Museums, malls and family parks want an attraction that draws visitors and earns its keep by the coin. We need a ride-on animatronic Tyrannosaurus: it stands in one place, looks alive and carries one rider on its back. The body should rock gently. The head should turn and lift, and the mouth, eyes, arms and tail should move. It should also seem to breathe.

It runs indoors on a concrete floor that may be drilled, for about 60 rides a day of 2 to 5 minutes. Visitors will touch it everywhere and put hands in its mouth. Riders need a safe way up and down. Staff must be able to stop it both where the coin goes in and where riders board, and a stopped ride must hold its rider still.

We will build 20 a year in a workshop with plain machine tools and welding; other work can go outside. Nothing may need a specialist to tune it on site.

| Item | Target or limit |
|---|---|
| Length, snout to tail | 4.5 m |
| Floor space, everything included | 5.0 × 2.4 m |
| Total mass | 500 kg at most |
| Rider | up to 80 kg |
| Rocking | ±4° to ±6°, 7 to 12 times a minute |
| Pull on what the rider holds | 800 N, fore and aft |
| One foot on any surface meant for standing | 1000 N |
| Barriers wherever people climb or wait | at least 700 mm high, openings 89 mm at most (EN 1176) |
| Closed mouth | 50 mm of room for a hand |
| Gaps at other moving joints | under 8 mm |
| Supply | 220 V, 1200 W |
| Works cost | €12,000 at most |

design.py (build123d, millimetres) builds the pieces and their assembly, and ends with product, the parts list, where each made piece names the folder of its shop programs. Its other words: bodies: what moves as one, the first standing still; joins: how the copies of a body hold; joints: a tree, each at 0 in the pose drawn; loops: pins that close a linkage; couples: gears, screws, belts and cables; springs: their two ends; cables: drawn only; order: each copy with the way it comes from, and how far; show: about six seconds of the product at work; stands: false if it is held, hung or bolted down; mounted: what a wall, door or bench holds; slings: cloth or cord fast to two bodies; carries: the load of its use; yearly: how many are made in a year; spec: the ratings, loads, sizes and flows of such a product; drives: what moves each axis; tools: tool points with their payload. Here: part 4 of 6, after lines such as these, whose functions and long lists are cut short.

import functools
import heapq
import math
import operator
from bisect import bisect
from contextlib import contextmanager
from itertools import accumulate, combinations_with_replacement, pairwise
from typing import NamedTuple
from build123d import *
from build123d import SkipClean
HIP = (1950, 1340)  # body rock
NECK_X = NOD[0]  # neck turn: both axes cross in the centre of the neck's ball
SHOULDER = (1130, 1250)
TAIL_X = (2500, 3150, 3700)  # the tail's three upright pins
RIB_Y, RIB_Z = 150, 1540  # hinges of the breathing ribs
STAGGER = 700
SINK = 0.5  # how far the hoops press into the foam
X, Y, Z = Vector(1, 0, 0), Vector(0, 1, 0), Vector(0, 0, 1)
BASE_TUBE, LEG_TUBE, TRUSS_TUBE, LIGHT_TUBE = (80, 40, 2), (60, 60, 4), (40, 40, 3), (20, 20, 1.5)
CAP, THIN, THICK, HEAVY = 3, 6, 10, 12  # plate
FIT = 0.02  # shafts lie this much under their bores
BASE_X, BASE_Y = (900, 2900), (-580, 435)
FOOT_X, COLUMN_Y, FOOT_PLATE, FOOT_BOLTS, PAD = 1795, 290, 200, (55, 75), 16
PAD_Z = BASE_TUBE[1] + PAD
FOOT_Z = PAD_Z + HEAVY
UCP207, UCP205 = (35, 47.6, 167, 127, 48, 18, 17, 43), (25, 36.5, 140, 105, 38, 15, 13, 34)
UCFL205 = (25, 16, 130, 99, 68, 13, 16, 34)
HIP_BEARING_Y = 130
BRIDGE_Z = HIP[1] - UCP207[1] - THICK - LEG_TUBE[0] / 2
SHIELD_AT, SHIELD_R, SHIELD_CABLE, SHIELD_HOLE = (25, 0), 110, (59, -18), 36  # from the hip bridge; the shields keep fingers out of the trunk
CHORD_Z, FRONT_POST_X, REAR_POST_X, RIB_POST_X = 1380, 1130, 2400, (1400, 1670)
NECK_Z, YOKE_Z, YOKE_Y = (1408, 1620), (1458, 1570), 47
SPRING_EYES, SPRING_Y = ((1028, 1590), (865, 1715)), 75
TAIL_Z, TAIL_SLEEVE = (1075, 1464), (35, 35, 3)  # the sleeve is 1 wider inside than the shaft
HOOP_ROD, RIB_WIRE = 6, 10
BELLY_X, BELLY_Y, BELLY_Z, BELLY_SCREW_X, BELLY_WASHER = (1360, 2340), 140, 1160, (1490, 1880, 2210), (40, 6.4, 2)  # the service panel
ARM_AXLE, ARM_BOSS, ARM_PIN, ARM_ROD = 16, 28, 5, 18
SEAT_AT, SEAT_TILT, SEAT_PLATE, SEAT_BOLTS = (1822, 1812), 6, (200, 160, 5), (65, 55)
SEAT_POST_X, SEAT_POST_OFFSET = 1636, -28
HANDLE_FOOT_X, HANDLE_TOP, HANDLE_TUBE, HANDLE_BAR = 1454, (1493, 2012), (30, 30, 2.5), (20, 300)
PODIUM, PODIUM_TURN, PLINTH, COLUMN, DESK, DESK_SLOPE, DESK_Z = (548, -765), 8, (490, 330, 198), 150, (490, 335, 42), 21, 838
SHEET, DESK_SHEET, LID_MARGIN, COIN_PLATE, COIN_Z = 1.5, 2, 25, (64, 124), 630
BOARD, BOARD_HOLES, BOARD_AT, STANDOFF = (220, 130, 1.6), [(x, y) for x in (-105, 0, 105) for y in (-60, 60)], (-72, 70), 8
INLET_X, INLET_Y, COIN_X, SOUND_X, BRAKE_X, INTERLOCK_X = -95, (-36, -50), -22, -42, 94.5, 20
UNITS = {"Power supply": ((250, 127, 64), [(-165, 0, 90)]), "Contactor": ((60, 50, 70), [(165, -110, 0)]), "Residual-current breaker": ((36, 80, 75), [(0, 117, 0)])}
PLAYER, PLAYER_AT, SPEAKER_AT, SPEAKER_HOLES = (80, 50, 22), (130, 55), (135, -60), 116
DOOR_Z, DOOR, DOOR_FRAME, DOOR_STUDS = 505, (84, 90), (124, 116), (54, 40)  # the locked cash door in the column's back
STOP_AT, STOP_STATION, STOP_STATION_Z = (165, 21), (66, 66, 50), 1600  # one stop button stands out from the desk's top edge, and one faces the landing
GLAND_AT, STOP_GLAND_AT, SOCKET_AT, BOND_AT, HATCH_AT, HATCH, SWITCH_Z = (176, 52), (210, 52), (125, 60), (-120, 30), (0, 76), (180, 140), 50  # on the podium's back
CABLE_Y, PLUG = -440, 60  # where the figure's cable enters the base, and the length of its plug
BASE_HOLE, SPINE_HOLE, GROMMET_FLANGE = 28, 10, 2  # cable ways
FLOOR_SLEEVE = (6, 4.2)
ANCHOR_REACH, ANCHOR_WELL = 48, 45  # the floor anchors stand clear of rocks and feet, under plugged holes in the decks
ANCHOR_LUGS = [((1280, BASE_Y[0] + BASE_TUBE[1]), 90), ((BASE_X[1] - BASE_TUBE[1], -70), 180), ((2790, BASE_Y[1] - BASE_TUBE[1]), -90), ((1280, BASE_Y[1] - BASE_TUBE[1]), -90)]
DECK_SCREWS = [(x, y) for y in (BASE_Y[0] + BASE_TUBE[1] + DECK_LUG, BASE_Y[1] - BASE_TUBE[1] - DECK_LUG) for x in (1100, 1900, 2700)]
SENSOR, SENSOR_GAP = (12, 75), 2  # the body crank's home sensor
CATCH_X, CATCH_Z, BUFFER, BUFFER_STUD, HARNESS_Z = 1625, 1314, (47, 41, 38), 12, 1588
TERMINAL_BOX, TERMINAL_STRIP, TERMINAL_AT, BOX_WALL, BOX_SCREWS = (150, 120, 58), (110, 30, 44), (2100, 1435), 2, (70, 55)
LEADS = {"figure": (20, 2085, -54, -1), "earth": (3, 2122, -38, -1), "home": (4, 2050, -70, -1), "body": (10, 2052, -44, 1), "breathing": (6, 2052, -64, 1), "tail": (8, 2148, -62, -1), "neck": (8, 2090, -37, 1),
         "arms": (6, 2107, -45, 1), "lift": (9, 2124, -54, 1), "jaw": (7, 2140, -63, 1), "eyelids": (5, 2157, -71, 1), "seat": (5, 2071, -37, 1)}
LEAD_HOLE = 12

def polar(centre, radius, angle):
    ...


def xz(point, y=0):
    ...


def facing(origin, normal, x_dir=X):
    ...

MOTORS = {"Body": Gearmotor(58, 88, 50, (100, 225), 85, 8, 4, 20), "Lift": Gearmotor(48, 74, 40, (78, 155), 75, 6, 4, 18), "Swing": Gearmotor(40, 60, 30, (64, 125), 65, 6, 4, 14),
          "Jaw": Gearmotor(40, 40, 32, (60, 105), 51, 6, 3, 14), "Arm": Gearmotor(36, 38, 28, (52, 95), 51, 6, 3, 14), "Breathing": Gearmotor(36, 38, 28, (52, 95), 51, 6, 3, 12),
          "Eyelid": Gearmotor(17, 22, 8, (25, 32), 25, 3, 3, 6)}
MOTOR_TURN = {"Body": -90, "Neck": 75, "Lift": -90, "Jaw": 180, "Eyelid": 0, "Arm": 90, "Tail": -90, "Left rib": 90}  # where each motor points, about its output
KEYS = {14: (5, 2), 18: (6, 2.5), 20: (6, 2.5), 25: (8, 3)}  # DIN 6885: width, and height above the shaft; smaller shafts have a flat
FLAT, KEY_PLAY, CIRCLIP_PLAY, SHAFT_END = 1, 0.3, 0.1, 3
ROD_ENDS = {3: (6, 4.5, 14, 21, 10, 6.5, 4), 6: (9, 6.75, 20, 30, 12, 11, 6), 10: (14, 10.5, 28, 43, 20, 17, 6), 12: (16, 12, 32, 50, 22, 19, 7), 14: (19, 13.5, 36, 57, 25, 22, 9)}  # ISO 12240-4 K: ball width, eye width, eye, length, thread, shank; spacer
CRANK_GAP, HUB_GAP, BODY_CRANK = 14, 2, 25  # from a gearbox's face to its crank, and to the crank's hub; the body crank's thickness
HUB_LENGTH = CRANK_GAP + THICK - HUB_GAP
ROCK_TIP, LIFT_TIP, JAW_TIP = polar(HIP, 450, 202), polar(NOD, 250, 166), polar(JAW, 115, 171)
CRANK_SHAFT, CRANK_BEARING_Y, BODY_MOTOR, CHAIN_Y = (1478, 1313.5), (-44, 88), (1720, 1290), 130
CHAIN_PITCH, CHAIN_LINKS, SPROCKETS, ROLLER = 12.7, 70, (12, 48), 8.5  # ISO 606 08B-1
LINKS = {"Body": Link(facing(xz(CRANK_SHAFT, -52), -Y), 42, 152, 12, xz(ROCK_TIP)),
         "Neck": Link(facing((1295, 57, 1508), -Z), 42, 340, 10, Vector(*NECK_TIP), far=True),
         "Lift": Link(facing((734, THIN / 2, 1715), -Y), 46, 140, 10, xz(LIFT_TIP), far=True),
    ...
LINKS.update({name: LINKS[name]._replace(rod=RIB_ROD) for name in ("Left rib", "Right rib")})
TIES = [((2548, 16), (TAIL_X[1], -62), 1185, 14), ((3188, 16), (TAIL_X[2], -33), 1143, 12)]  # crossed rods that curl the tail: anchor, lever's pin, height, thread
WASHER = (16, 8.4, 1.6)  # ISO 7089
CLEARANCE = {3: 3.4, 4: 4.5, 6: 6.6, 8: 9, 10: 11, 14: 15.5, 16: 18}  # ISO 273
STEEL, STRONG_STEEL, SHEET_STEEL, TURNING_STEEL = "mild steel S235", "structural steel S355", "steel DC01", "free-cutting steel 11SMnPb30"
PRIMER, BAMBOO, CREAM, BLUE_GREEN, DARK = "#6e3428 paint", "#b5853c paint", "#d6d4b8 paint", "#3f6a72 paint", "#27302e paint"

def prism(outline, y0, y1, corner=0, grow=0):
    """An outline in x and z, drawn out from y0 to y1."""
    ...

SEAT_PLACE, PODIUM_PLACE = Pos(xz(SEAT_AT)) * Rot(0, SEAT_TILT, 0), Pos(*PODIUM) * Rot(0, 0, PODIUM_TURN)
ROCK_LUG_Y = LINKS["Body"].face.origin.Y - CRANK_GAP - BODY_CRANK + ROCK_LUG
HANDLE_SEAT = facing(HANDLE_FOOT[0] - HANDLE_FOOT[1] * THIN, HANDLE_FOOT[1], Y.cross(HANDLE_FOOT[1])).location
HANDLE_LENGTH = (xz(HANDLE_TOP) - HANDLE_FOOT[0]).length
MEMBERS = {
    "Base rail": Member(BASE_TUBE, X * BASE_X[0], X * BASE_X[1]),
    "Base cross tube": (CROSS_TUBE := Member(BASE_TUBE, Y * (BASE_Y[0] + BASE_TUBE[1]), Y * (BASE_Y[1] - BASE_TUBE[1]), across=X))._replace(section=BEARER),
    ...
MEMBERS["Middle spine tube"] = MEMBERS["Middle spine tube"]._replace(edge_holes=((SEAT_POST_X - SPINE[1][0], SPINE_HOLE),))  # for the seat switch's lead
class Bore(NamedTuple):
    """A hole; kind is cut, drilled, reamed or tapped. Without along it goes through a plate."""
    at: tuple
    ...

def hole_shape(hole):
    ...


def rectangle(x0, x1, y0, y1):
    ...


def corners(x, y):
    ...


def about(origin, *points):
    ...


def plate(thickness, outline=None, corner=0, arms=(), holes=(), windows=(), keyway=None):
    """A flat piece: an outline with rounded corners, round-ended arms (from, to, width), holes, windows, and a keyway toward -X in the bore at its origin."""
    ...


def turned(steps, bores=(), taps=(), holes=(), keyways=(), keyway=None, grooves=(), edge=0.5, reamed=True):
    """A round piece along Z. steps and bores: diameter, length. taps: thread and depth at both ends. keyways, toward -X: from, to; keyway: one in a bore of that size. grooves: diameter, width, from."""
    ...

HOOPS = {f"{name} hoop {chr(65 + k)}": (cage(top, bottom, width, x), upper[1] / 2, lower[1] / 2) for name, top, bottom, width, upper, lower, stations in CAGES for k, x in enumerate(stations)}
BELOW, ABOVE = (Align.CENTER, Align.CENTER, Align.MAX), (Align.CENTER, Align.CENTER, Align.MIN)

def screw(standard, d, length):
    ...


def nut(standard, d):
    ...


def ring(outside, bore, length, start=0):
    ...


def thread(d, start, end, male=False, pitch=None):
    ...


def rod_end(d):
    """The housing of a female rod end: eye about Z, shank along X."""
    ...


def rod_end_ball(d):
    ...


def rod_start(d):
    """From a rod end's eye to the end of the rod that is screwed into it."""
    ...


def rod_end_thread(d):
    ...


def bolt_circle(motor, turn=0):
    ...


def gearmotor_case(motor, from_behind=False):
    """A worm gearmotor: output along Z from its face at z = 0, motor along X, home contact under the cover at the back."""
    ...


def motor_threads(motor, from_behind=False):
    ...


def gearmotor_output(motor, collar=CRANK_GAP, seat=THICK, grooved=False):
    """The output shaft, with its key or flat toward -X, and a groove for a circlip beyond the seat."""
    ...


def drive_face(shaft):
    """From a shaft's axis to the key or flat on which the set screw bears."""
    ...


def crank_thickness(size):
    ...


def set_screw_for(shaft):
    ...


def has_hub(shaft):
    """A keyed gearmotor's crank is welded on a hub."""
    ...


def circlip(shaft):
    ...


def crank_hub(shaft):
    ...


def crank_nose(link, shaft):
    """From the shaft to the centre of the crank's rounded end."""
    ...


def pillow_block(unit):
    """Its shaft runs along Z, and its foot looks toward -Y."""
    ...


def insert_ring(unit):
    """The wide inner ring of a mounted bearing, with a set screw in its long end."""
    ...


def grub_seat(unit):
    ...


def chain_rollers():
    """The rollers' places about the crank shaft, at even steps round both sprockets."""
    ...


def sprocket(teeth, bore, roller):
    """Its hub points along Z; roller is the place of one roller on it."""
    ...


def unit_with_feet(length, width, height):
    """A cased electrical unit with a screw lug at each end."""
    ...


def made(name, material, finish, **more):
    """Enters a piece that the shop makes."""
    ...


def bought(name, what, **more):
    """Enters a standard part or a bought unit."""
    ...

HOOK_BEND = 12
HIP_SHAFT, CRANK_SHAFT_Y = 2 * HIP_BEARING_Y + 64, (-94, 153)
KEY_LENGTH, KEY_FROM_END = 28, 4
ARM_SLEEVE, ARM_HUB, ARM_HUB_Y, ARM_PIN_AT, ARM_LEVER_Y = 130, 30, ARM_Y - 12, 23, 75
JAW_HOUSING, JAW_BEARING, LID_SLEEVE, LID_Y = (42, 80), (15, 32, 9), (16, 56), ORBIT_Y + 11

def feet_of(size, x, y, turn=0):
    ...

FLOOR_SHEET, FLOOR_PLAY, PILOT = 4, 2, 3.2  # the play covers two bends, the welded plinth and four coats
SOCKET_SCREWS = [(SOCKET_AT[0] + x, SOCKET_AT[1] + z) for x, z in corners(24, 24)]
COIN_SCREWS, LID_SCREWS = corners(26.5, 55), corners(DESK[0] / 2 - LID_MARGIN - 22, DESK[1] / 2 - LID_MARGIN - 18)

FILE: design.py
@made("Desk frame", SHEET_STEEL, CREAM)
def make_desk_frame():
    return plate(SHEET, corners(DESK[0] / 2, DESK[1] / 2), 2, windows=[(corners(DESK[0] / 2 - LID_MARGIN, DESK[1] / 2 - LID_MARGIN), 2)])


@made("Lid ledge", STEEL, CREAM)
def make_lid_ledge():
    return plate(FLOOR_SHEET, rectangle(-10, 38, -150, 150), 3, holes=[Bore((0, y), 4, "tapped") for _, y in LID_SCREWS[1:3]])


@made("Desk lid", SHEET_STEEL, CREAM)
def make_desk_lid():
    return plate(SHEET, corners(DESK[0] / 2 - LID_MARGIN - 1.5, DESK[1] / 2 - LID_MARGIN - 1.5), 2, holes=[Bore(p, 5) for p in LID_SCREWS])


@made("Control board", "FR4", "green plastic")
def make_control_board():
    """The bare board; its parts are placed with its layout."""
    return plate(BOARD[2], corners(BOARD[0] / 2, BOARD[1] / 2), holes=[Bore(p, 3.2) for p in BOARD_HOLES] + [Bore((INLET_X, y), 4.3) for y in INLET_Y])


@bought("Hip pillow block", "pillow block bearing UCP207", material="cast iron", finish="#2f5f8a paint", grams=1200)
def make_hip_pillow_block():
    return pillow_block(UCP207)


def ring_thread(unit):
    return [thread(6, grub_seat(unit), grub_seat(unit) - X * 6)]


@bought("Hip bearing ring", "pillow block bearing UCP207", material="steel", finish="steel", grams=300, threads=ring_thread(UCP207))
def make_hip_bearing_ring():
    return insert_ring(UCP207)


@bought("Crank pillow block", "pillow block bearing UCP205", material="cast iron", finish="#2f5f8a paint", grams=650)
def make_crank_pillow_block():
    return pillow_block(UCP205)


@bought("Crank bearing ring", "pillow block bearing UCP205", material="steel", finish="steel", grams=150, threads=ring_thread(UCP205))
def make_crank_bearing_ring():
    return insert_ring(UCP205)


@bought("Flange unit", "flange bearing UCFL205", material="cast iron", finish="#2f5f8a paint", grams=450)
def make_flange_unit():
    bore, _, length, spacing, width, foot, hole, _ = UCFL205
    with BuildPart() as part:
        with BuildSketch():
            Polygon((-spacing / 2, -14), (0, -width / 2 + 1), (spacing / 2, -14), (spacing / 2, 14), (0, width / 2 - 1), (-spacing / 2, 14), align=None)
            with GridLocations(spacing, 1, 2, 1):
                Circle((length - spacing) / 2)
                Circle(hole / 2, mode=Mode.SUBTRACT)
        extrude(amount=foot)
        Cylinder(width / 2, 27, align=ABOVE)
        Hole(bore / 2 + 6.05)
    return part.part


@bought("Flange bearing ring", "flange bearing UCFL205", material="steel", finish="steel", grams=150, threads=ring_thread(UCFL205))
def make_flange_bearing_ring():
    return insert_ring(UCFL205)


@bought("Jaw bearing outer ring", "BEARING 6002")
def make_jaw_bearing_outer_ring():
    return ring(JAW_BEARING[1], 20.5, JAW_BEARING[2])


@bought("Jaw bearing inner ring", "BEARING 6002")
def make_jaw_bearing_inner_ring():
    return ring(20.4, JAW_BEARING[0], JAW_BEARING[2])


@bought("Key", "parallel key DIN 6885 A 8x7x28", material="steel", finish="steel")
def make_key():
    with BuildPart() as part:
        with BuildSketch():
            SlotOverall(KEY_LENGTH - 0.2, KEYS[25][0])
        extrude(amount=7)
    return part.part


@bought("Circlip 14", "circlip DIN 471 14x1", material="spring steel", finish="blackened steel", flexible=True)
def make_circlip_14():
    return circlip(14)


@bought("Circlip 18", "circlip DIN 471 18x1.2", material="spring steel", finish="blackened steel", flexible=True)
def make_circlip_18():
    return circlip(18)


@bought("Circlip 25", "circlip DIN 471 25x1.2", material="spring steel", finish="blackened steel", flexible=True)
def make_circlip_25():
    return circlip(25)


def crank_angle(link):
    """Where the crank stands, so that its rod reaches the lever's pin."""
    tip = link.face.to_local_coords(link.tip)
    reach = math.hypot(tip.X, tip.Y)
    return math.degrees(math.atan2(tip.Y, tip.X) + link.hand * math.acos((reach ** 2 + link.crank ** 2 - link.rod ** 2) / (2 * reach * link.crank)))


@bought("Motor sprocket", "sprocket 08B-1, 12 teeth, bore 20 with keyway", material="steel", finish="blackened steel", threads=[thread(5, (-17, 0, 14), (-drive_face(20), 0, 14))])
def make_motor_sprocket():
    return sprocket(SPROCKETS[0], MOTORS["Body"].shaft, chain_rollers()[2] - complex(*about(CRANK_SHAFT, BODY_MOTOR)[0]))


@bought("Crank sprocket", "sprocket 08B-1, 48 teeth, bore 25 with keyway", material="steel", finish="blackened steel", threads=[thread(5, (-23.5, 0, 14), (-drive_face(25), 0, 14))])
def make_crank_sprocket():
    return sprocket(SPROCKETS[1], UCP205[0], min(chain_rollers(), key=lambda p: p.real) / complex(*polar((0, 0), 1, crank_angle(LINKS["Body"]))))


@bought("Chain", "roller chain 08B-1, 70 links", material="steel", finish="steel", grams=620)
def make_chain():
    rollers = [(p.real, p.imag) for p in chain_rollers()]
    with BuildPart() as part:
        with BuildSketch(Plane.XY.offset(-6), Plane.XY.offset(4)):
            normals = [1j * (a - b) / abs(a - b) for a, b in zip(chain_rollers()[-1:] + chain_rollers(), chain_rollers()[1:] + chain_rollers())]
            for reach, mode in ((5.8, Mode.ADD), (-5.8, Mode.SUBTRACT)):
                Polygon(*(((p + reach * n).real, (p + reach * n).imag) for p, n in zip(chain_rollers(), normals)), align=None, mode=mode)
        extrude(amount=2)
        with Locations(*rollers):
            Cylinder(ROLLER / 2 - 0.25, 16)
    return part.part


def shoulder_screw(length):
    with BuildPart() as part:
        Cylinder(8, 7, align=ABOVE)
        Cylinder(5 - FIT, length, align=BELOW)
        Cylinder(4, length + SHOULDER_THREAD, align=BELOW)
        with BuildSketch(Plane.XY.offset(7)):
            RegularPolygon(2.5, 6, major_radius=False)
        extrude(amount=-4, mode=Mode.SUBTRACT)
    return part.part


PIVOT_SHOULDER, SPRING_SHOULDER, SHOULDER_THREAD = 10, 20, 13


@bought("Pivot screw", "shoulder screw ISO 7379 10x10 M8", material="steel", finish="blackened steel", threads=[thread(8, Z * -PIVOT_SHOULDER, Z * (-PIVOT_SHOULDER - SHOULDER_THREAD), True)])
def make_pivot_screw():
    return shoulder_screw(PIVOT_SHOULDER)


@bought("Spring screw", "shoulder screw ISO 7379 10x20 M8", material="steel", finish="blackened steel", threads=[thread(8, Z * -SPRING_SHOULDER, Z * (-SPRING_SHOULDER - SHOULDER_THREAD), True)])
def make_spring_screw():
    return shoulder_screw(SPRING_SHOULDER)


@bought("Balance spring", "tension spring 3 x 24 with loops, free length 155, 2.3 N/mm", material="spring steel", finish="zinc steel", grams=150)
def make_balance_spring():
    length = math.dist(*SPRING_EYES)
    with BuildPart() as part:
        with BuildSketch(Plane.YZ.offset(14)):
            Circle(12)
            Circle(9, mode=Mode.SUBTRACT)
        extrude(amount=length - 28)
        for x, way in ((0, 1), (length, -1)):
            add(Pos(x + 4 * way, 0) * ring(24, 18, 3, -1.5))
            with Locations((x + 15.5 * way, 0)):
                Box(3, 21, 3)
    return part.part


@bought("Small spring pin", "spring pin ISO 8752 5x28", material="spring steel", finish="blackened steel")
def make_small_spring_pin():
    return ring(ARM_PIN, 3, ARM_BOSS, -ARM_BOSS / 2)


@bought("Large spring pin", "spring pin ISO 8752 8x45", material="spring steel", finish="blackened steel")
def make_large_spring_pin():
    return ring(8, 5, 45, -22.5)


@bought("Eyelid collar", "shaft collar DIN 705 A6", material="steel", finish="zinc steel", threads=[thread(3, (-6, 0, 4), (-3, 0, 4))])
def make_eyelid_collar():
    return ring(12, 6.02, 8) - hole_shape(Bore((0, 0, 4), 3, "tapped", -X, 8))


SEAT_WALL, SEAT_LIP = 5, 10
SEAT_ROWS = [(0, -250, 92, 118, 40), (7, -250, 106, 131, 50), (22, -250, 116, 140, 57), (190, -250, 154, 158, 76)]  # height, front, back, half width, corner
SEAT_RIM = [(-186, -38), (-166, 5), (-140, 55), (-116, 93), (-78, 115), (-20, 127), (50, 140), (110, 161), (175, 182)]
SEAT_HEM = [(-150, -44), (-142, -6), (-120, 44), (-100, 80), (-70, 98), (-16, 110), (54, 123), (115, 144), (180, 165)]  # the lower edge of the rolled rim, which runs on into the apron under the knees


def seat_bowl(rows, inset):
    with BuildPart() as part:
        for z, front, back, half, corner in rows:
            with BuildSketch(Plane.XY.offset(z + max(inset, 0))), Locations(((front + back) / 2, 0)):
                RectangleRounded(back - front - 2 * inset, 2 * (half - inset), corner - inset)
        loft(ruled=True)
    return part.part


@bought("Seat", "child's bucket seat shell, drilled for four M8", material="ABS", finish="#e2532c plastic")
def make_seat():
    (z0, *low), (z1, *high) = SEAT_ROWS[-2:]
    with BuildPart() as rim:
        add(seat_bowl([(-60, *(a + (b - a) * (-60 - z0) / (z1 - z0) for a, b in zip(low, high))), SEAT_ROWS[-1]], -SEAT_LIP))
        with BuildSketch(Plane.XZ):
            with BuildLine():
                for edge, end in ((SEAT_RIM, 0), (SEAT_HEM, -1)):
                    FilletPolyline(*edge, radius=50)
                    Line(SEAT_RIM[end], SEAT_HEM[end])
            make_face()
        extrude(amount=200, both=True, mode=Mode.INTERSECT)
    with BuildPart() as part:
        add(seat_bowl(SEAT_ROWS, 0))
        add(prism([*(((a + c) / 2, (b + d) / 2) for (a, b), (c, d) in zip(SEAT_RIM, SEAT_HEM)), (180, -50)], -200, 200), mode=Mode.INTERSECT)
        add(rim.part)
        add(seat_bowl(SEAT_ROWS, SEAT_WALL), mode=Mode.SUBTRACT)
        with Locations(*corners(*SEAT_BOLTS)):
            Hole(CLEARANCE[8] / 2)
        with Locations((SEAT_POST_OFFSET, 0)):  # round the grommet's flange
            Hole(9)
    return part.part


@bought("Seat switch", "self-adhesive seat pressure switch 24 V", material="PVC", finish="#e2532c plastic", grams=30)
def make_seat_switch():
    return plate(3, corners(24, 35), 8)


BELT = (40, 2)  # webbing: width, thickness
BELT_RUN = [(-14, 0), (30, 0), (66, 26), (85, 150), (114, 150), (114, 45), (116, 45), (116, 152), (83.3, 152), (64.2, 27.2), (29.4, 2), (-14, 2)]  # from its eyelet outward, and up


@bought("Belt half", "half of an adjustable lap belt of 40 mm webbing, with an eyelet for M8 and buckle or tongue", material="fabric", finish="black rubber", grams=200)
def make_belt_half():
    """Drawn open: it runs up inside the shell and hangs over the rim."""
    half = BELT[0] / 2
    return prism(BELT_RUN, -half, half) + prism(rectangle(112, 122, -10, 47), -half, half) - hole_shape(Bore((0, 0, 0), CLEARANCE[8], "cut", Z, BELT[1]))


@bought("Coin acceptor", "coin acceptor 24 V with pulse output", material="ABS", finish="#3b3548 plastic", grams=350)
def make_coin_acceptor():
    with BuildPart() as part:
        add(plate(3, corners(COIN_PLATE[0] / 2, COIN_PLATE[1] / 2), 5, holes=[Bore(p, 4.6) for p in COIN_SCREWS]))
        Box(40, 100, 90, align=BELOW)
        with Locations((-8, 28, 3), (-4, -28, 3)):  # coin slot and return cup
            Box(16, 40, 5, align=ABOVE)
            Box(4, 30, 24, mode=Mode.SUBTRACT)
        with Locations((14, 8, 3)):  # reject button
            Cylinder(7, 7, align=ABOVE)
    return part.part


MUSHROOM = [(30, 8), (18, 8), (40, 12)]


@bought("Stop button", "emergency stop button 22 mm, latching mushroom, 2 NC 10 A", material="PC", finish="red plastic", grams=60, threads=[thread(22, Vector(), Z * -12, True, 1)])
def make_stop_button():
    return Part([turned([(20, 28), (22, 12), *MUSHROOM], edge=2).solid().translate(Z * -40)])


@bought("Stop button nut", "ring nut M22x1", material="PA6", finish="black plastic", threads=[thread(22, Vector(), Z * 6, False, 1)])
def make_stop_button_nut():
    return ring(30, 22, 6)

@bought("Stop station", "enclosed emergency stop button, latching mushroom, 2 NC 10 A, with cable gland", material="PC", finish="red plastic", grams=180)
def make_stop_station():
    with BuildPart() as part:
        add(unit_with_feet(*STOP_STATION))
        add(Pos(0, 0, STOP_STATION[2]) * turned(MUSHROOM, edge=2))
    return part.part


CASH_DOOR, DOOR_THICK, DOOR_STUD = "hinged cash door in a frame with four studs M4, with cam lock and key", 4, 10


@bought("Cash door frame", CASH_DOOR, material="steel", finish=CREAM, threads=[thread(4, (*p, 0), (*p, -DOOR_STUD), True) for p in corners(*DOOR_STUDS)])
def make_cash_door_frame():
    with BuildPart() as part:
        add(plate(DOOR_THICK, corners(DOOR_FRAME[0] / 2, DOOR_FRAME[1] / 2), 6, windows=[(corners(DOOR[0] / 2, DOOR[1] / 2), 2)]))
        with Locations(*corners(*DOOR_STUDS)):
            Cylinder(2, DOOR_STUD, align=BELOW)
    return part.part


@bought("Cash door", CASH_DOOR, material="steel", finish=CREAM)
def make_cash_door():
    with BuildPart() as part:
        add(plate(DOOR_THICK, rectangle(-DOOR[0] / 2, DOOR[0] / 2 - 1, 1 - DOOR[1] / 2, DOOR[1] / 2 - 1), 2))
        with Locations((0, DOOR[1] / 2 - 16, DOOR_THICK + 3)):  # the lock, without its cam
            Cylinder(9.5, 20, align=BELOW)
            Box(2, 9, 12, mode=Mode.SUBTRACT)
    return part.part


@bought("Mains gland", "GLAND M16")
def make_mains_gland():
    return ring(16, 9, 8, -8) + ring(21, 9, 25)


@bought("Gland nut", "ISO4035 M16x1.5")
def make_gland_nut():
    return nut("ISO4035", 16)


def grommet(hole, bore, length):
    """A flanged rubber sleeve that lines a cable's hole."""
    return turned([(hole + 6, GROMMET_FLANGE), (hole + 0.2, length + GROMMET_FLANGE)], [(bore, length + 2 * GROMMET_FLANGE)])


@bought("Base grommet", "sleeve grommet for a hole of 28, bore 22", material="rubber", finish="black rubber")
def make_base_grommet():
    return grommet(BASE_HOLE, 22, BASE_TUBE[1])


@bought("Hip grommet", "short grommet for a hole of 36, bore 30", material="rubber", finish="black rubber")
def make_hip_grommet():
    return grommet(SHIELD_HOLE, 30, CAP)


@bought("Spine grommet", "sleeve grommet for a hole of 10, bore 7", material="rubber", finish="black rubber")
def make_spine_grommet():
    return grommet(SPINE_HOLE, 7, TRUSS_TUBE[0])


@bought("Seat grommet", "short grommet for a hole of 10, bore 7", material="rubber", finish="black rubber")
def make_seat_grommet():
    return grommet(SPINE_HOLE, 7, SEAT_PLATE[2])


@bought("Box grommet", "membrane grommet for a hole of 12, grips cables of 3 to 10", material="rubber", finish="black rubber")
def make_box_grommet():
    return grommet(LEAD_HOLE, 10.2, BOX_WALL)  # without its membrane


@bought("Anchor plug", "blanking plug for a hole of 45", material="rubber", finish="#5b5a40 rubber")
def make_anchor_plug():
    return turned([(ANCHOR_WELL + 6, GROMMET_FLANGE), (ANCHOR_WELL + 0.4, 10)])


@bought("Earth lug", "ring cable lug M4, 1.5 mm2", material="copper", finish="tin")
def make_earth_lug():
    return plate(1, arms=[((0, 0), (12, 0), 8)], holes=[Bore((0, 0), 4.3)])


@bought("Figure socket", "keyed flange socket with plug and locking nut, shell 48, 31 poles 15 A", material="zinc", finish="zinc", grams=420)
def make_figure_socket():
    with BuildPart() as part:
        add(plate(3, corners(29, 29), 5, holes=[Bore(p, 4.6) for p in about(SOCKET_AT, *SOCKET_SCREWS)]))
        Cylinder(24, 20, align=BELOW)
        Cylinder(27, 25, align=ABOVE)
        Cylinder(20, PLUG, align=ABOVE)
    return part.part


@bought("Power supply", "power supply 220 V AC to 24 V DC 50 A 1200 W, fused, with fan", material="aluminium", finish="aluminium", grams=2400)
def make_power_supply():
    return unit_with_feet(*UNITS["Power supply"][0])


@bought("Contactor", "DC contactor 24 V 50 A with auxiliary contact, main fuse 40 A and coil fuse 2 A", material="PA6", finish="dark grey plastic", grams=350)
def make_contactor():
    return unit_with_feet(*UNITS["Contactor"][0])


@bought("Residual-current breaker", "cased residual-current breaker and mains switch 230 V 10 A 30 mA", material="PC", finish="white plastic", grams=250)
def make_residual_current_breaker():
    size = UNITS["Residual-current breaker"][0]
    with BuildPart() as part:
        add(unit_with_feet(*size))
        with Locations((0, size[1] / 2, SWITCH_Z - FLOOR_SHEET)):  # its lever
            Box(20, 10, 10)
    return part.part


@bought("Sound player", "sound player with amplifier 24 V 20 W", material="ABS", finish="black plastic", grams=90)
def make_sound_player():
    return unit_with_feet(*PLAYER)


@bought("Terminal strip", "double-deck screw terminal block, 32 ways 24 A", material="PA6", finish="dark grey plastic", grams=220)
def make_terminal_strip():
    with BuildPart() as part:
        add(unit_with_feet(*TERMINAL_STRIP))
        with Locations((0, 0, TERMINAL_STRIP[2])), GridLocations(6.5, 14, 16, 2):  # the wells of the clamping screws
            Hole(2.5, 6)
    return part.part


FIGURE_GLAND = 32
BOX_TAPS = [Bore((*p, TERMINAL_BOX[2]), 4, "tapped", -Z, 8) for p in corners(*BOX_SCREWS)]


@bought("Terminal box", "enclosure 150 x 120 x 58, drilled to order", material="PC", finish="light grey plastic", threads=[thread(4, tap.at, Vector(tap.at) - Z * tap.depth) for tap in BOX_TAPS])
def make_terminal_box():
    length, width, height = TERMINAL_BOX
    with BuildPart() as part:
        with BuildSketch():
            RectangleRounded(length, width, 4)
        extrude(amount=height)
        with BuildSketch(Plane.XY.offset(BOX_WALL)):
            Rectangle(length - 2 * BOX_WALL, width - 2 * BOX_WALL)
            with Locations(*corners(*BOX_SCREWS)):
                Circle(4.5, mode=Mode.SUBTRACT)
        extrude(amount=height, mode=Mode.SUBTRACT)
        with Locations(*feet_of(TERMINAL_STRIP, 0, 0)):
            Hole(CLEARANCE[4] / 2)
        entries = [Bore((x - TERMINAL_AT[0], 0, -y - TRUSS_TUBE[1] / 2 - THIN), FIGURE_GLAND + 0.4 if lead == "figure" else LEAD_HOLE, "drilled", Y * way, width) for lead, (_, x, y, way) in LEADS.items()]
        add([hole_shape(hole) for hole in entries + BOX_TAPS], mode=Mode.SUBTRACT)
    return part.part


def gland_hexagon(bore, height):
    with BuildPart() as part:
        with BuildSketch():
            RegularPolygon(18, 6, major_radius=False)
        extrude(amount=height)
        Hole(bore / 2)
    return part.part


@bought("Figure gland", "cable gland M32x1.5 for 11 to 21", material="PA6", finish="light grey plastic", threads=[thread(FIGURE_GLAND, Vector(), Z * -10, True, 1.5)])
def make_figure_gland():
    return gland_hexagon(21, 32) + ring(FIGURE_GLAND, 21, 10, -10)


@bought("Figure gland nut", "gland lock nut M32x1.5", material="brass", finish="brass", threads=[thread(FIGURE_GLAND, Vector(), Z * 5, False, 1.5)])
def make_figure_gland_nut():
    return gland_hexagon(FIGURE_GLAND, 5)


@bought("Home sensor", "inductive proximity switch M12x1, 24 V NPN, range 4 mm", material="brass", finish="nickel", grams=40, threads=[thread(SENSOR[0], Vector(), Z * SENSOR[1], True, 1)])
def make_home_sensor():
    return turned([SENSOR])


@bought("Sensor nut", "ISO4035 M12x1")
def make_sensor_nut():
    return nut("ISO4035", SENSOR[0])


@bought("Belly washer", "fender washer 6.4 x 40 x 2", material="steel", finish="zinc steel")
def make_belly_washer():
    return ring(*BELLY_WASHER)


@bought("Catch buffer", "barrel buffer of polyester rubber 47 x 41, 140 J in a stroke of 20, with stud M12 x 10", material="rubber", finish="black rubber",
        threads=[thread(BUFFER_STUD, Vector(), Z * -THICK, True)])
def make_catch_buffer():
    belly, height, end = BUFFER
    with BuildPart() as buffer:
        with BuildSketch(Plane.XZ):
            with BuildLine():
                Polyline((end / 2, 0), (0, 0), (0, height), (end / 2, height))
                ThreePointArc((end / 2, height), (belly / 2, height / 2), (end / 2, 0))
            make_face()
        revolve(axis=Axis.Z)
        Cylinder(BUFFER_STUD / 2, THICK, align=BELOW)
    return buffer.part


@bought("Terminal box lid", "lid for the enclosure 150 x 120", material="PC", finish="light grey plastic")
def make_terminal_box_lid():
    return plate(BOX_WALL, corners(TERMINAL_BOX[0] / 2, TERMINAL_BOX[1] / 2), 4, holes=[Bore(p, CLEARANCE[4]) for p in corners(*BOX_SCREWS)])


@bought("Loudspeaker", "loudspeaker 100 mm 8 ohm 20 W", material="steel", finish="black paint", grams=380)
def make_loudspeaker():
    with BuildPart() as part:
        with BuildSketch():
            Circle(52)
            SlotCenterToCenter(SPEAKER_HOLES, 14, rotation=90)
        extrude(amount=3)
        with Locations((0, 0, 3)):
            Cone(48, 24, 17, align=ABOVE)
        Cylinder(28, 33, align=ABOVE)
        Cone(46, 12, 14, align=ABOVE, mode=Mode.SUBTRACT)
        with GridLocations(1, SPEAKER_HOLES, 1, 2):
            Hole(CLEARANCE[4] / 2)
    return part.part


BODY_GEARMOTOR = "worm gear motor 24 V 400 W 1500 rpm 40:1 with 4 N m power-off brake"


@bought("Body gearmotor", BODY_GEARMOTOR, material="aluminium", finish="#8d9399 paint", grams=9500, threads=motor_threads(MOTORS["Body"], from_behind=True))
def make_body_gearmotor():
    return gearmotor_case(MOTORS["Body"], from_behind=True)


@bought("Body gearmotor output", BODY_GEARMOTOR, material="steel", finish="steel")
def make_body_gearmotor_output():
    return gearmotor_output(MOTORS["Body"], collar=8.5, seat=24)


LIFT_GEARMOTOR = "worm gear motor 24 V 200 W 150:1 with home switch"


@bought("Lift gearmotor", LIFT_GEARMOTOR, material="aluminium", finish="#8d9399 paint", grams=4600, threads=motor_threads(MOTORS["Lift"]))
def make_lift_gearmotor():
    return gearmotor_case(MOTORS["Lift"])


@bought("Lift gearmotor output", LIFT_GEARMOTOR, material="steel", finish="steel")
def make_lift_gearmotor_output():
    return gearmotor_output(MOTORS["Lift"], HUB_GAP, HUB_LENGTH, grooved=True)


SWING_GEARMOTOR = "worm gear motor 24 V 120 W 150:1 with home switch"


@bought("Swing gearmotor", SWING_GEARMOTOR, material="aluminium", finish="#8d9399 paint", grams=2900, threads=motor_threads(MOTORS["Swing"]))
def make_swing_gearmotor():
    return gearmotor_case(MOTORS["Swing"])


@bought("Swing gearmotor output", SWING_GEARMOTOR, material="steel", finish="steel")
def make_swing_gearmotor_output():
    return gearmotor_output(MOTORS["Swing"], HUB_GAP, HUB_LENGTH, grooved=True)


JAW_GEARMOTOR = "worm gear motor 24 V 60 W 60:1 with home switch"


@bought("Jaw gearmotor", JAW_GEARMOTOR, material="aluminium", finish="#8d9399 paint", grams=1300, threads=motor_threads(MOTORS["Jaw"]))
def make_jaw_gearmotor():
    return gearmotor_case(MOTORS["Jaw"])


@bought("Jaw gearmotor output", JAW_GEARMOTOR, material="steel", finish="steel")
def make_jaw_gearmotor_output():
    return gearmotor_output(MOTORS["Jaw"], HUB_GAP, HUB_LENGTH, grooved=True)


ARM_GEARMOTOR = "worm gear motor 24 V 40 W 80:1 with home switch"


@bought("Arm gearmotor", ARM_GEARMOTOR, material="aluminium", finish="#8d9399 paint", grams=1000, threads=motor_threads(MOTORS["Arm"]))
def make_arm_gearmotor():
    return gearmotor_case(MOTORS["Arm"])


@bought("Arm gearmotor output", ARM_GEARMOTOR, material="steel", finish="steel")
def make_arm_gearmotor_output():
    return gearmotor_output(MOTORS["Arm"], HUB_GAP, HUB_LENGTH, grooved=True)


BREATHING_GEARMOTOR = "worm gear motor 24 V 40 W 100:1 with home switch"


@bought("Breathing gearmotor", BREATHING_GEARMOTOR, material="aluminium", finish="#8d9399 paint", grams=1000, threads=motor_threads(MOTORS["Breathing"]))
def make_breathing_gearmotor():
    return gearmotor_case(MOTORS["Breathing"])


@bought("Breathing gearmotor output", BREATHING_GEARMOTOR, material="steel", finish="steel")
def make_breathing_gearmotor_output():
    return gearmotor_output(MOTORS["Breathing"], HUB_GAP, HUB_LENGTH)


EYELID_GEARMOTOR = "worm gear motor 24 V 6 W 50:1 with home switch"


@bought("Eyelid gearmotor", EYELID_GEARMOTOR, material="aluminium", finish="#8d9399 paint", grams=160, threads=motor_threads(MOTORS["Eyelid"]))
def make_eyelid_gearmotor():
    return gearmotor_case(MOTORS["Eyelid"])


@bought("Eyelid gearmotor output", EYELID_GEARMOTOR, material="steel", finish="steel")
def make_eyelid_gearmotor_output():
    return gearmotor_output(MOTORS["Eyelid"], seat=THIN)


@bought("Rod end M3", "female rod end bearing ISO 12240-4 K, M3", material="steel", finish="zinc steel", threads=rod_end_thread(3))
def make_rod_end_m3():
    return rod_end(3)


@bought("Rod end ball M3", "female rod end bearing ISO 12240-4 K, M3", material="steel", finish="zinc steel")
def make_rod_end_ball_m3():
    return rod_end_ball(3)


@bought("Rod end M6", "female rod end bearing ISO 12240-4 K, M6", material="steel", finish="zinc steel", threads=rod_end_thread(6))
def make_rod_end_m6():
    return rod_end(6)


@bought("Rod end ball M6", "female rod end bearing ISO 12240-4 K, M6", material="steel", finish="zinc steel")
def make_rod_end_ball_m6():
    return rod_end_ball(6)


@bought("Rod end M10", "female rod end bearing ISO 12240-4 K, M10", material="steel", finish="zinc steel", threads=rod_end_thread(10))
def make_rod_end_m10():
    return rod_end(10)


@bought("Rod end ball M10", "female rod end bearing ISO 12240-4 K, M10", material="steel", finish="zinc steel")
def make_rod_end_ball_m10():
    return rod_end_ball(10)


@bought("Rod end M12", "female rod end bearing ISO 12240-4 K, M12", material="steel", finish="zinc steel", threads=rod_end_thread(12))
def make_rod_end_m12():
    return rod_end(12)


@bought("Rod end ball M12", "female rod end bearing ISO 12240-4 K, M12", material="steel", finish="zinc steel")
def make_rod_end_ball_m12():
    return rod_end_ball(12)


@bought("Rod end M14", "female rod end bearing ISO 12240-4 K, M14", material="steel", finish="zinc steel", threads=rod_end_thread(14))
def make_rod_end_m14():
    return rod_end(14)


@bought("Rod end ball M14", "female rod end bearing ISO 12240-4 K, M14", material="steel", finish="zinc steel")
def make_rod_end_ball_m14():
    return rod_end_ball(14)


# Fasteners
@bought("Bolt M10x40", "ISO4017 M10x40")
def make_bolt_m10x40():
    return screw("ISO4017", 10, 40)


@bought("Bolt M14x45", "ISO4017 M14x45")
def make_bolt_m14x45():
    return screw("ISO4017", 14, 45)


@bought("Bolt M16x30", "ISO4017 M16x30")
def make_bolt_m16x30():
    return screw("ISO4017", 16, 30)


@bought("Button screw M4x5", "ISO7380 M4x5")
def make_button_screw_m4x5():
    return screw("ISO7380", 4, 5)


@bought("Button screw M4x6", "ISO7380 M4x6")
def make_button_screw_m4x6():
    return screw("ISO7380", 4, 6)


@bought("Button screw M4x10", "ISO7380 M4x10")
def make_button_screw_m4x10():
    return screw("ISO7380", 4, 10)


@bought("Button screw M4x12", "ISO7380 M4x12")
def make_button_screw_m4x12():
    return screw("ISO7380", 4, 12)


@bought("Button screw M6x20", "ISO7380 M6x20")
def make_button_screw_m6x20():
    return screw("ISO7380", 6, 20)


@bought("Button screw M8x20", "ISO7380 M8x20")
def make_button_screw_m8x20():
    return screw("ISO7380", 8, 20)


@bought("Button screw M8x25", "ISO7380 M8x25")
def make_button_screw_m8x25():
    return screw("ISO7380", 8, 25)


@bought("Cap screw M3x6", "ISO4762 M3x6")
def make_cap_screw_m3x6():
    return screw("ISO4762", 3, 6)


@bought("Cap screw M3x10", "ISO4762 M3x10")
def make_cap_screw_m3x10():
    return screw("ISO4762", 3, 10)


@bought("Cap screw M3x16", "ISO4762 M3x16")
def make_cap_screw_m3x16():
    return screw("ISO4762", 3, 16)


@bought("Cap screw M3x20", "ISO4762 M3x20")
def make_cap_screw_m3x20():
    return screw("ISO4762", 3, 20)


@bought("Cap screw M4x8", "ISO4762 M4x8")
def make_cap_screw_m4x8():
    return screw("ISO4762", 4, 8)


@bought("Cap screw M6x10", "ISO4762 M6x10")
def make_cap_screw_m6x10():
    return screw("ISO4762", 6, 10)


@bought("Cap screw M6x16", "ISO4762 M6x16")
def make_cap_screw_m6x16():
    return screw("ISO4762", 6, 16)


@bought("Cap screw M6x20", "ISO4762 M6x20")
def make_cap_screw_m6x20():
    return screw("ISO4762", 6, 20)


@bought("Cap screw M6x25", "ISO4762 M6x25")
def make_cap_screw_m6x25():
    return screw("ISO4762", 6, 25)


@bought("Cap screw M6x35", "ISO4762 M6x35")
def make_cap_screw_m6x35():
    return screw("ISO4762", 6, 35)


@bought("Cap screw M6x40", "ISO4762 M6x40")
def make_cap_screw_m6x40():
    return screw("ISO4762", 6, 40)


@bought("Cap screw M8x25", "ISO4762 M8x25")
def make_cap_screw_m8x25():
    return screw("ISO4762", 8, 25)


@bought("Cap screw M10x30", "ISO4762 M10x30")
def make_cap_screw_m10x30():
    return screw("ISO4762", 10, 30)


@bought("Cap screw M10x45", "ISO4762 M10x45")
def make_cap_screw_m10x45():
    return screw("ISO4762", 10, 45)


@bought("Cap screw M12x35", "ISO4762 M12x35")
def make_cap_screw_m12x35():
    return screw("ISO4762", 12, 35)


@bought("Cap screw M12x45", "ISO4762 M12x45")
def make_cap_screw_m12x45():
    return screw("ISO4762", 12, 45)


@bought("Cap screw M14x40", "ISO4762 M14x40")
def make_cap_screw_m14x40():
    return screw("ISO4762", 14, 40)


@bought("Set screw M3x5", "ISO4026 M3x5")
def make_set_screw_m3x5():
    return screw("ISO4026", 3, 5)


@bought("Set screw M5x8", "ISO4026 M5x8")
def make_set_screw_m5x8():
    return screw("ISO4026", 5, 8)


@bought("Set screw M6x6", "ISO4026 M6x6")
def make_set_screw_m6x6():
    return screw("ISO4026", 6, 6)


@bought("Lock nut M3", "ISO10511 M3")
def make_lock_nut_m3():
    return nut("ISO10511", 3)


@bought("Lock nut M4", "ISO10511 M4")
def make_lock_nut_m4():
    return nut("ISO10511", 4)


@bought("Lock nut M6", "ISO10511 M6")
def make_lock_nut_m6():
    return nut("ISO10511", 6)


@bought("Lock nut M8", "ISO10511 M8")
def make_lock_nut_m8():
    return nut("ISO10511", 8)


@bought("Lock nut M10", "ISO10511 M10")
def make_lock_nut_m10():
    return nut("ISO10511", 10)


@bought("Lock nut M14", "ISO10511 M14")
def make_lock_nut_m14():
    return nut("ISO10511", 14)


@bought("Thin nut M3", "ISO4035 M3")
def make_thin_nut_m3():
    return nut("ISO4035", 3)


@bought("Thin nut M6", "ISO4035 M6")
def make_thin_nut_m6():
    return nut("ISO4035", 6)


@bought("Thin nut M10", "ISO4035 M10")
def make_thin_nut_m10():
    return nut("ISO4035", 10)


@bought("Thin nut M12", "ISO4035 M12")
def make_thin_nut_m12():
    return nut("ISO4035", 12)


@bought("Thin nut M14", "ISO4035 M14")
def make_thin_nut_m14():
    return nut("ISO4035", 14)


@bought("Washer M8", "ISO7089 M8")
def make_washer_m8():
    return ring(*WASHER)


@bought("Tapping screw", "TAPPING 4.2x9.5")
def make_tapping_screw():
    return screw("TAPPING", 4.2, 9.5)


@bought("Standoff", "STANDOFF M3x8")
def make_standoff():
    return ring(4.2, 3, STANDOFF)


@bought("Floor sleeve", "steel spacer 6 x 4.2 x 2.5", material="steel", finish="zinc steel")
def make_floor_sleeve():
    """Passes through the plinth's end, so its screw comes tight whatever the play between plinth and floor."""
    return ring(*FLOOR_SLEEVE, SHEET + FLOOR_PLAY / 2)


# ---------------------------------------------------------------- Putting it together: each call gives copies their place, body, joins and step
places, bodies, joins, joints, loops, benches = {}, {"base": []}, [], [], [], [[]]


def copy(piece, place, body, **joined):
    """Enters one copy and its joins, such as weld=[...], and returns its name."""
    places.setdefault(piece, []).append(place.location if isinstance(place, Plane) else place)
    name = f"{piece}-{len(places[piece])}"
    bodies.setdefault(body, []).append(name)
    joins.extend([name, other, kind] for kind, others in joined.items() for other in others)
    return name


def step(names, *moves):
    """One step of the order; moves lead from the place outward."""
    way = {"path": [list(m) for m in moves]} if len(moves) > 1 else {"from": list(moves[0].normalized()), "travel": moves[0].length} if moves else {}
    benches[-1].append({"put": list(names), **way})


def put(piece, place, body, *moves, **joined):
    """One or several copies of a piece, in a step of their own."""
    names = [copy(piece, p, body, **joined) for p in (place if isinstance(place, list) else [place])]
    step(names, *moves)
    return names


def tube(piece, body, move=None, weld=(), shift=Location()):
    return put(piece, shift * MEMBERS[piece].plane.location, body, *([move] if move else []), weld=weld)


@contextmanager
def group(name, *moves):
    """What is built aside, and then goes in as one."""
    benches.append([])
    yield
    steps = benches.pop()
    benches[-1].append({"group": name, "steps": steps})
    step(["@" + name], *moves)


def hinge(name, on, moves, at, axis, travel=None):
    joints.append({"name": name, "type": "hinge", "on": on, "moves": moves, "at": list(at), "axis": list(axis), **({"range": list(travel)} if travel else {})})


def along(place, way=Z):
    """A direction of a place, in the product's frame."""
    return (place * Pos(way)).position - place.position


FLIP = Rot(180, 0, 0)


def set_screw(place, reach, height, body, piece="Set screw M5x8", length=8):
    """Bears from -X of a place on a face that lies reach from the axis."""
    put(piece, place * Pos(-reach - length, 0, height) * Rot(0, -90, 0), body, along(place, -X) * 12)


def bearing_unit(housing, inner, place, ring_place, fixed, turning, *moves):
    step([copy(housing, place, fixed), copy(inner, ring_place, turning)], *moves)
    unit = UCP207 if housing == "Hip pillow block" else UCP205
    put("Set screw M6x6", ring_place * Pos(grub_seat(unit) - X * FIT / 2) * Rot(0, 90, 0), turning, along(ring_place, X) * 10)


def flange_unit(face, fixed, turning, *moves):
    bearing_unit("Flange unit", "Flange bearing ring", face.location, face.location * Pos(0, 0, UCFL205[1]) * Rot(0, 0, 90), fixed, turning, *moves)


def bolt_flange(face, body, dodge=(), onward=(), from_flange=False):
    """Two bolts through a flange unit and its plate; the nuts are held in first. Where room is short, dodge leads the rear nut out and onward the bolts."""
    spots = [face.location * Pos(side * UCFL205[3] / 2, 0) * Rot(0, 0, 90) for side in (-1, 1)]
    on_flange, on_plate = [p * Pos(0, 0, UCFL205[5]) for p in spots], [p * Pos(0, 0, -THICK) * FLIP for p in spots]
    heads, nuts = (on_flange, on_plate) if from_flange else (on_plate, on_flange)
    for nut, first in zip(nuts, ((), dodge)):
        put("Lock nut M14", nut, body, *first, -Z * 200 if from_flange else -Y * 300)
    put("Bolt M14x45", heads, body, along(heads[0]) * 45, *onward)


def fit_motor(name, piece, motor, body, *moves):
    """A gearmotor on its plate, and its crank."""
    link, turning = LINKS[name], f"{piece.lower()} crank"
    face, out = link.face.location, link.face.z_dir
    shaft = face * Rot(0, 0, crank_angle(link))
    step([copy(f"{motor} gearmotor", face * Rot(0, 0, MOTOR_TURN[name]), body), copy(f"{motor} gearmotor output", shaft, turning)], *(moves or [out * -200]))
    size = MOTORS[motor]
    put({3: "Cap screw M3x10", 6: "Cap screw M6x16"}[size.screw], [face * Pos(*p, THIN) for p in bolt_circle(size, MOTOR_TURN[name])], body, out * 20)
    if has_hub(size.shaft):
        with group(turning, out * (HUB_LENGTH + SHAFT_END + 1)):
            hub = put(f"{'Large' if motor == 'Lift' else 'Small'} crank hub", shaft * Pos(0, 0, HUB_GAP), turning)
            put(f"{piece} crank", shaft * Pos(0, 0, CRANK_GAP), turning, out * 14, weld=hub)
        put(f"Circlip {size.shaft}", shaft * Pos(0, 0, HUB_GAP + HUB_LENGTH + CIRCLIP_PLAY / 2), turning, out * 10)
    else:
        seat = HUB_GAP if link.lift else CRANK_GAP
        put("Eccentric" if link.lift else f"{piece} crank", shaft * Pos(0, 0, seat), turning, out * (CRANK_GAP + THICK + 2 - seat))
        d, length = set_screw_for(size.shaft)
        set_screw(shaft, drive_face(size.shaft), CRANK_GAP + crank_thickness(link.size) / 2, turning, f"Set screw M{d}x{length}", length)
    hinge(turning, body, turning, link.face.origin, out)


def fit_rod(name, d, a, b, axis, body_a, body_b, far, *moves):
    """A rod with a rod end, lock nut and spacer at each end, from a pin at a to a pin at b."""
    body, (width, _, _, length, _, _, spacer) = name.lower(), ROD_ENDS[d]
    ends = facing(a, axis, b - a).location, facing(b, axis, a - b).location
    with group(body, *moves):
        put(name, ends[0] * Pos(rod_start(d), 0), body)
        for end, carrier, above in zip(ends, (body_a, body_b), (False, far)):
            put(f"Thin nut M{d}", end * Pos(length, 0) * Rot(0, 90, 0) * Rot(0, 0, 30), body, along(end, -X) * 40)
            step([copy(f"Rod end M{d}", end, body), copy(f"Rod end ball M{d}", end, carrier)], along(end, -X) * 40)
            put(f"Spacer {d}", end * Pos(0, 0, width / 2 if above else -width / 2 - spacer), carrier, axis * (20 if above else -20))
    hinge(body, body_a, body, a, axis)
    loops.append({"between": [body, body_b], "at": list(b), "axis": list(axis)})
    return [end * Pos(0, 0, width / 2) for end in ends]


PIN_SCREWS = {3: ("Cap screw M3x16", "Cap screw M3x20"), 6: ("Cap screw M6x25", "Cap screw M6x35"), 10: ("Cap screw M10x30", "Cap screw M10x45"), 12: ("Cap screw M12x45",)}
TIE_SCREWS = {12: "Cap screw M12x35", 14: "Cap screw M14x40"}


def connect(name, turning, rocking, *moves):
    """Joins a crank to its lever."""
    link = LINKS[name]
    d, out, (width, *_, spacer) = link.size, link.face.z_dir, ROD_ENDS[link.size]
    level, tip = CRANK_GAP + crank_thickness(d) + link.lift + spacer + width / 2, link.face.to_local_coords(link.tip)
    a, b = (link.face.from_local_coords((*p, level)) for p in (polar((0, 0), link.crank, crank_angle(link)), (tip.X, tip.Y)))
    at_crank, at_lever = fit_rod(f"{name} rod", d, a, b, out, turning, rocking, link.far, *moves)
    if link.far:
        put(f"Lock nut M{d}", at_lever * Pos(0, 0, -width) * FLIP, rocking, along(at_lever, -X) * 25)
        put(PIN_SCREWS[d][1], at_lever * Pos(0, 0, spacer + crank_thickness(d)), rocking, out * 50)
    else:
        put(PIN_SCREWS[d][0], at_lever, rocking, out * max(40, 4 * d))
    if not link.lift:
        put(PIN_SCREWS[d][0], at_crank, turning, out * max(40, 4 * d))
    return at_crank


def fit_hoops(name, body, upper, lower):
    """Half hoops from both sides; upper and lower name the chords' tubes."""
    fitted = {-1: [], 1: []}
    for piece, ((x, _, bottom, _), _, foot) in HOOPS.items():
        if piece.startswith(name):
            chords = [f"{chord}-1" for chord in (*upper, *lower) if MEMBERS[chord].a.X < x < MEMBERS[chord].b.X]
            pair = [put(piece, facing((x, side * foot, bottom - SINK + HOOP_ROD / 2), X * side, Y * side), body, Y * side * 300, weld=chords)[0] for side in fitted]
            for side, half in zip(fitted, pair):
                fitted[side].append(half)
    return fitted


def build_base():
    middle, (high, wide, _) = sum(BASE_Y) / 2, BASE_TUBE
    rails = tube("Base rail", "base", shift=Pos(0, BASE_Y[0] + wide / 2, high / 2))
    ends = [tube("Base end tube", "base", Z * 100, rails, Pos(x, 0, high / 2))[0] for x in (BASE_X[0] + wide / 2, BASE_X[1] - wide / 2)]
    bearers = [[tube("Base cross tube", "base", Z * 100, rails, Pos(x + side * 112, 0, wide / 2) * Rot(0, 90, 0))[0] for side in (-1, 1)] for x, _ in FEET]
    rails += tube("Base rail", "base", Y * 100, ends + bearers[0] + bearers[1], Pos(0, BASE_Y[1] - wide / 2, high / 2))
    for (x, y), turn in ANCHOR_LUGS:
        put("Anchor lug", Pos(x, y) * Rot(0, 0, turn), "base", Z * 100, weld=[ends[1] if turn == 180 else rails[y > middle]])
    for x, y in DECK_SCREWS:
        put("Deck lug", Pos(x, y, high - THIN), "base", Z * 100, weld=[rails[y > middle]])
    for foot, pair in zip(FEET, bearers):
        put("Foot pad", Pos(*foot, wide), "base", Z * 100, weld=pair)
    for piece, carriers in (("Middle joist", ends + bearers[0] + bearers[1]), ("Front joist", [ends[0], bearers[0][0]]), ("Rear joist", [ends[1], bearers[0][1], *bearers[1]]), ("Heel joist", [ends[1], bearers[1][1]])):
        tube(piece, "base", Z * 100, carriers)
    put("Base grommet", facing((BASE_X[0] - GROMMET_FLANGE, CABLE_Y, high / 2), X, Y), "base", -X * 60, press=ends[:1])


FEET = [(FOOT_X, -COLUMN_Y), (FOOT_X + STAGGER, COLUMN_Y)]


def build_legs():
    with group("legs", Z * 300):
        bridge = tube("Hip bridge", "base")
        for side, (x, y) in zip(("Left", "Right"), FEET):
            shield = facing((HIP[0], y - math.copysign((LEG_TUBE[1] + CAP) / 2, y) + CAP / 2, BRIDGE_Z), -Y)
            put(f"{side} hip shield", shield, "base", Y * y, weld=bridge)
            last = bridge
            for limb in ("thigh", "shin", "foot"):
                last = tube(f"{side} {limb} tube", "base", Y * y, last)
            last += put("Foot plate", Pos(x, y, PAD_Z), "base", -Z * 50, weld=last)
            put(f"{side} gusset", facing((x, y + THIN / 2, FOOT_Z), -Y), "base", -X * 200, weld=last)
        put("Hip bearing pad", [Pos(HIP[0], side * HIP_BEARING_Y, BRIDGE_Z + LEG_TUBE[0] / 2) for side in (-1, 1)], "base", Z * 100, weld=bridge)
        lever = tube("Rock lever", "base", -X * 100, bridge)
        put("Rock lever lug", facing(xz(ROCK_TIP, ROCK_LUG_Y), -Y), "base", -Y * 50, weld=lever)
        put("Hip grommet", places["Left hip shield"][0] * Pos(*SHIELD_CABLE, -GROMMET_FLANGE), "base", Y * 20, press=["Left hip shield-1"])
    put("Bolt M16x30", [Pos(x + u, y + v, FOOT_Z) for x, y in FEET for u, v in corners(*FOOT_BOLTS)], "base", Z * 40)
    joins.extend([f"Foot plate-{k}", f"Foot pad-{k}", "weld"] for k in (1, 2))  # drawn down and then welded, so nothing under the feet can work loose; the figure travels on its base


def build_truss():
    half = TRUSS_TUBE[0] / 2
    chord = tube("Lower chord", "trunk")
    front, rear = tube("Front post", "trunk", -X * 100, chord), tube("Rear post", "trunk", X * 100, chord)
    chest, waist, hip, brace, stay = (tube(name, "trunk", Y * 100, chord) for name in ("Chest post", "Waist post", "Hip post", "Front brace", "Rear brace"))
    spine = tube("Middle spine tube", "trunk", Z * 100, chest + waist + hip + brace)
    tube("Front spine tube", "trunk", Y * 100, spine + front)
    tube("Rear spine tube", "trunk", Y * 100, spine + rear + stay)
    cheeks = [put("Hip cheek", facing(xz(HIP, side * half), Y * side, X * -side), "trunk", Y * side * 100, weld=chord + hip)[0] for side in (-1, 1)]
    put("Hip shaft", facing(xz(HIP, -HIP_SHAFT / 2), Y), "trunk", Y * 300, weld=cheeks)
    put("Lower neck shelf", facing((NECK_X, 0, NECK_Z[0] - THICK), Z, -X), "trunk", -X * 100, weld=front)
    put("Upper neck shelf", facing((NECK_X, 0, NECK_Z[1]), Z, -X), "trunk", Z * 100, weld=front)
    put("Tail shelf", [Pos(TAIL_X[0], 0, z) for z in (TAIL_Z[0] - THICK, TAIL_Z[1])], "trunk", X * 100, weld=rear)
    put("Root tie anchor", Pos(TAIL_X[0], 0, TIES[0][2] - HEAVY), "trunk", Y * 100, weld=rear)
    put("Crank bearing plate", Pos(CRANK_SHAFT[0], 0, CHORD_Z - half - THICK), "trunk", -Z * 100, weld=chord)
    put("Body motor plate", facing(xz(BODY_MOTOR, half + THICK), -Y), "trunk", Y * 100, weld=chord)
    put("Arm motor plate", LINKS["Arm"].face, "trunk", -Y * 100, weld=chord)
    put("Breathing motor plate", LINKS["Left rib"].face, "trunk", Y * 200, weld=chord)
    put("Neck motor plate", Pos(LINKS["Neck"].face.origin - Z * THIN), "trunk", Y * 200, weld=front + chest)
    hanger = tube("Tail motor hanger", "trunk", -Z * 100, chord)
    put("Tail motor plate", Pos(LINKS["Tail"].face.origin - Z * THIN), "trunk", -Y * 200, weld=hanger + rear)
    for x, post in ((RIB_POST_X[0] + half, chest), (RIB_POST_X[1] - half - THIN, waist)):
        put("Rib hanger", facing((x, 0, RIB_Z), X, Y), "trunk", Y * 400, weld=post)
    for x, post in zip(RIB_POST_X, (chest, waist)):
        put("Cable hook", facing((x, -half, HARNESS_Z - HOOK_BEND + 2), -X, -Y), "trunk", -Y * 100, weld=post)
    catch = tube("Catch post", "trunk", -Y * 100, chord)
    put("Catch pad", CATCH, "trunk", -Z * 50, weld=catch)
    put("Sensor bracket", SENSOR_SEAT, "trunk", -Y * 100, weld=catch)
    put("Terminal plate", TERMINAL_FACE, "trunk", -Y * 100, weld=chord)
    sleeve = put("Arm sleeve", facing(xz(SHOULDER, -ARM_SLEEVE / 2), Y), "trunk", Y * 200, weld=front)
    put("Seat plate", SEAT_PLACE, "trunk", Z * 100, weld=tube("Seat post", "trunk", Z * 100, spine))
    handle = tube("Handle post", "trunk", Z * 100, put("Handle pad", HANDLE_SEAT, "trunk", Z * 100, weld=spine))
    put("Handle bar", MEMBERS["Handle post"].plane.location * Pos(MEMBERS["Handle post"].holes[0][0], 0, -HANDLE_BAR[1] / 2), "trunk", Y * 300, weld=handle)
    put("Handle post cap", MEMBERS["Handle post"].plane.location * Pos(HANDLE_LENGTH, 0) * Rot(0, 90, 0), "trunk", Z * 50, weld=handle)
    for side in (-1, 1):
        put("Arm bush", facing(xz(SHOULDER, side * (ARM_SLEEVE / 2 + 4.5)), Y * -side), "trunk", Y * side * 50, press=sleeve)
        block = facing(xz(HIP, side * HIP_BEARING_Y), Y * side, X * -side).location
        bearing_unit("Hip pillow block", "Hip bearing ring", block, block * Rot(0, 0, 90), "base", "trunk", Y * side * 100)


CATCH = Pos(CATCH_X, -TRUSS_TUBE[1], CATCH_Z - THICK)  # its buffer lands on the rock lever if the body's rod fails
CRANK_NOSE = LINKS["Body"].face.from_local_coords((*polar((0, 0), crank_nose(LINKS["Body"], UCP205[0]), crank_angle(LINKS["Body"])), CRANK_GAP + PAD / 2)) + X * crank_hub(UCP205[0]) / 2
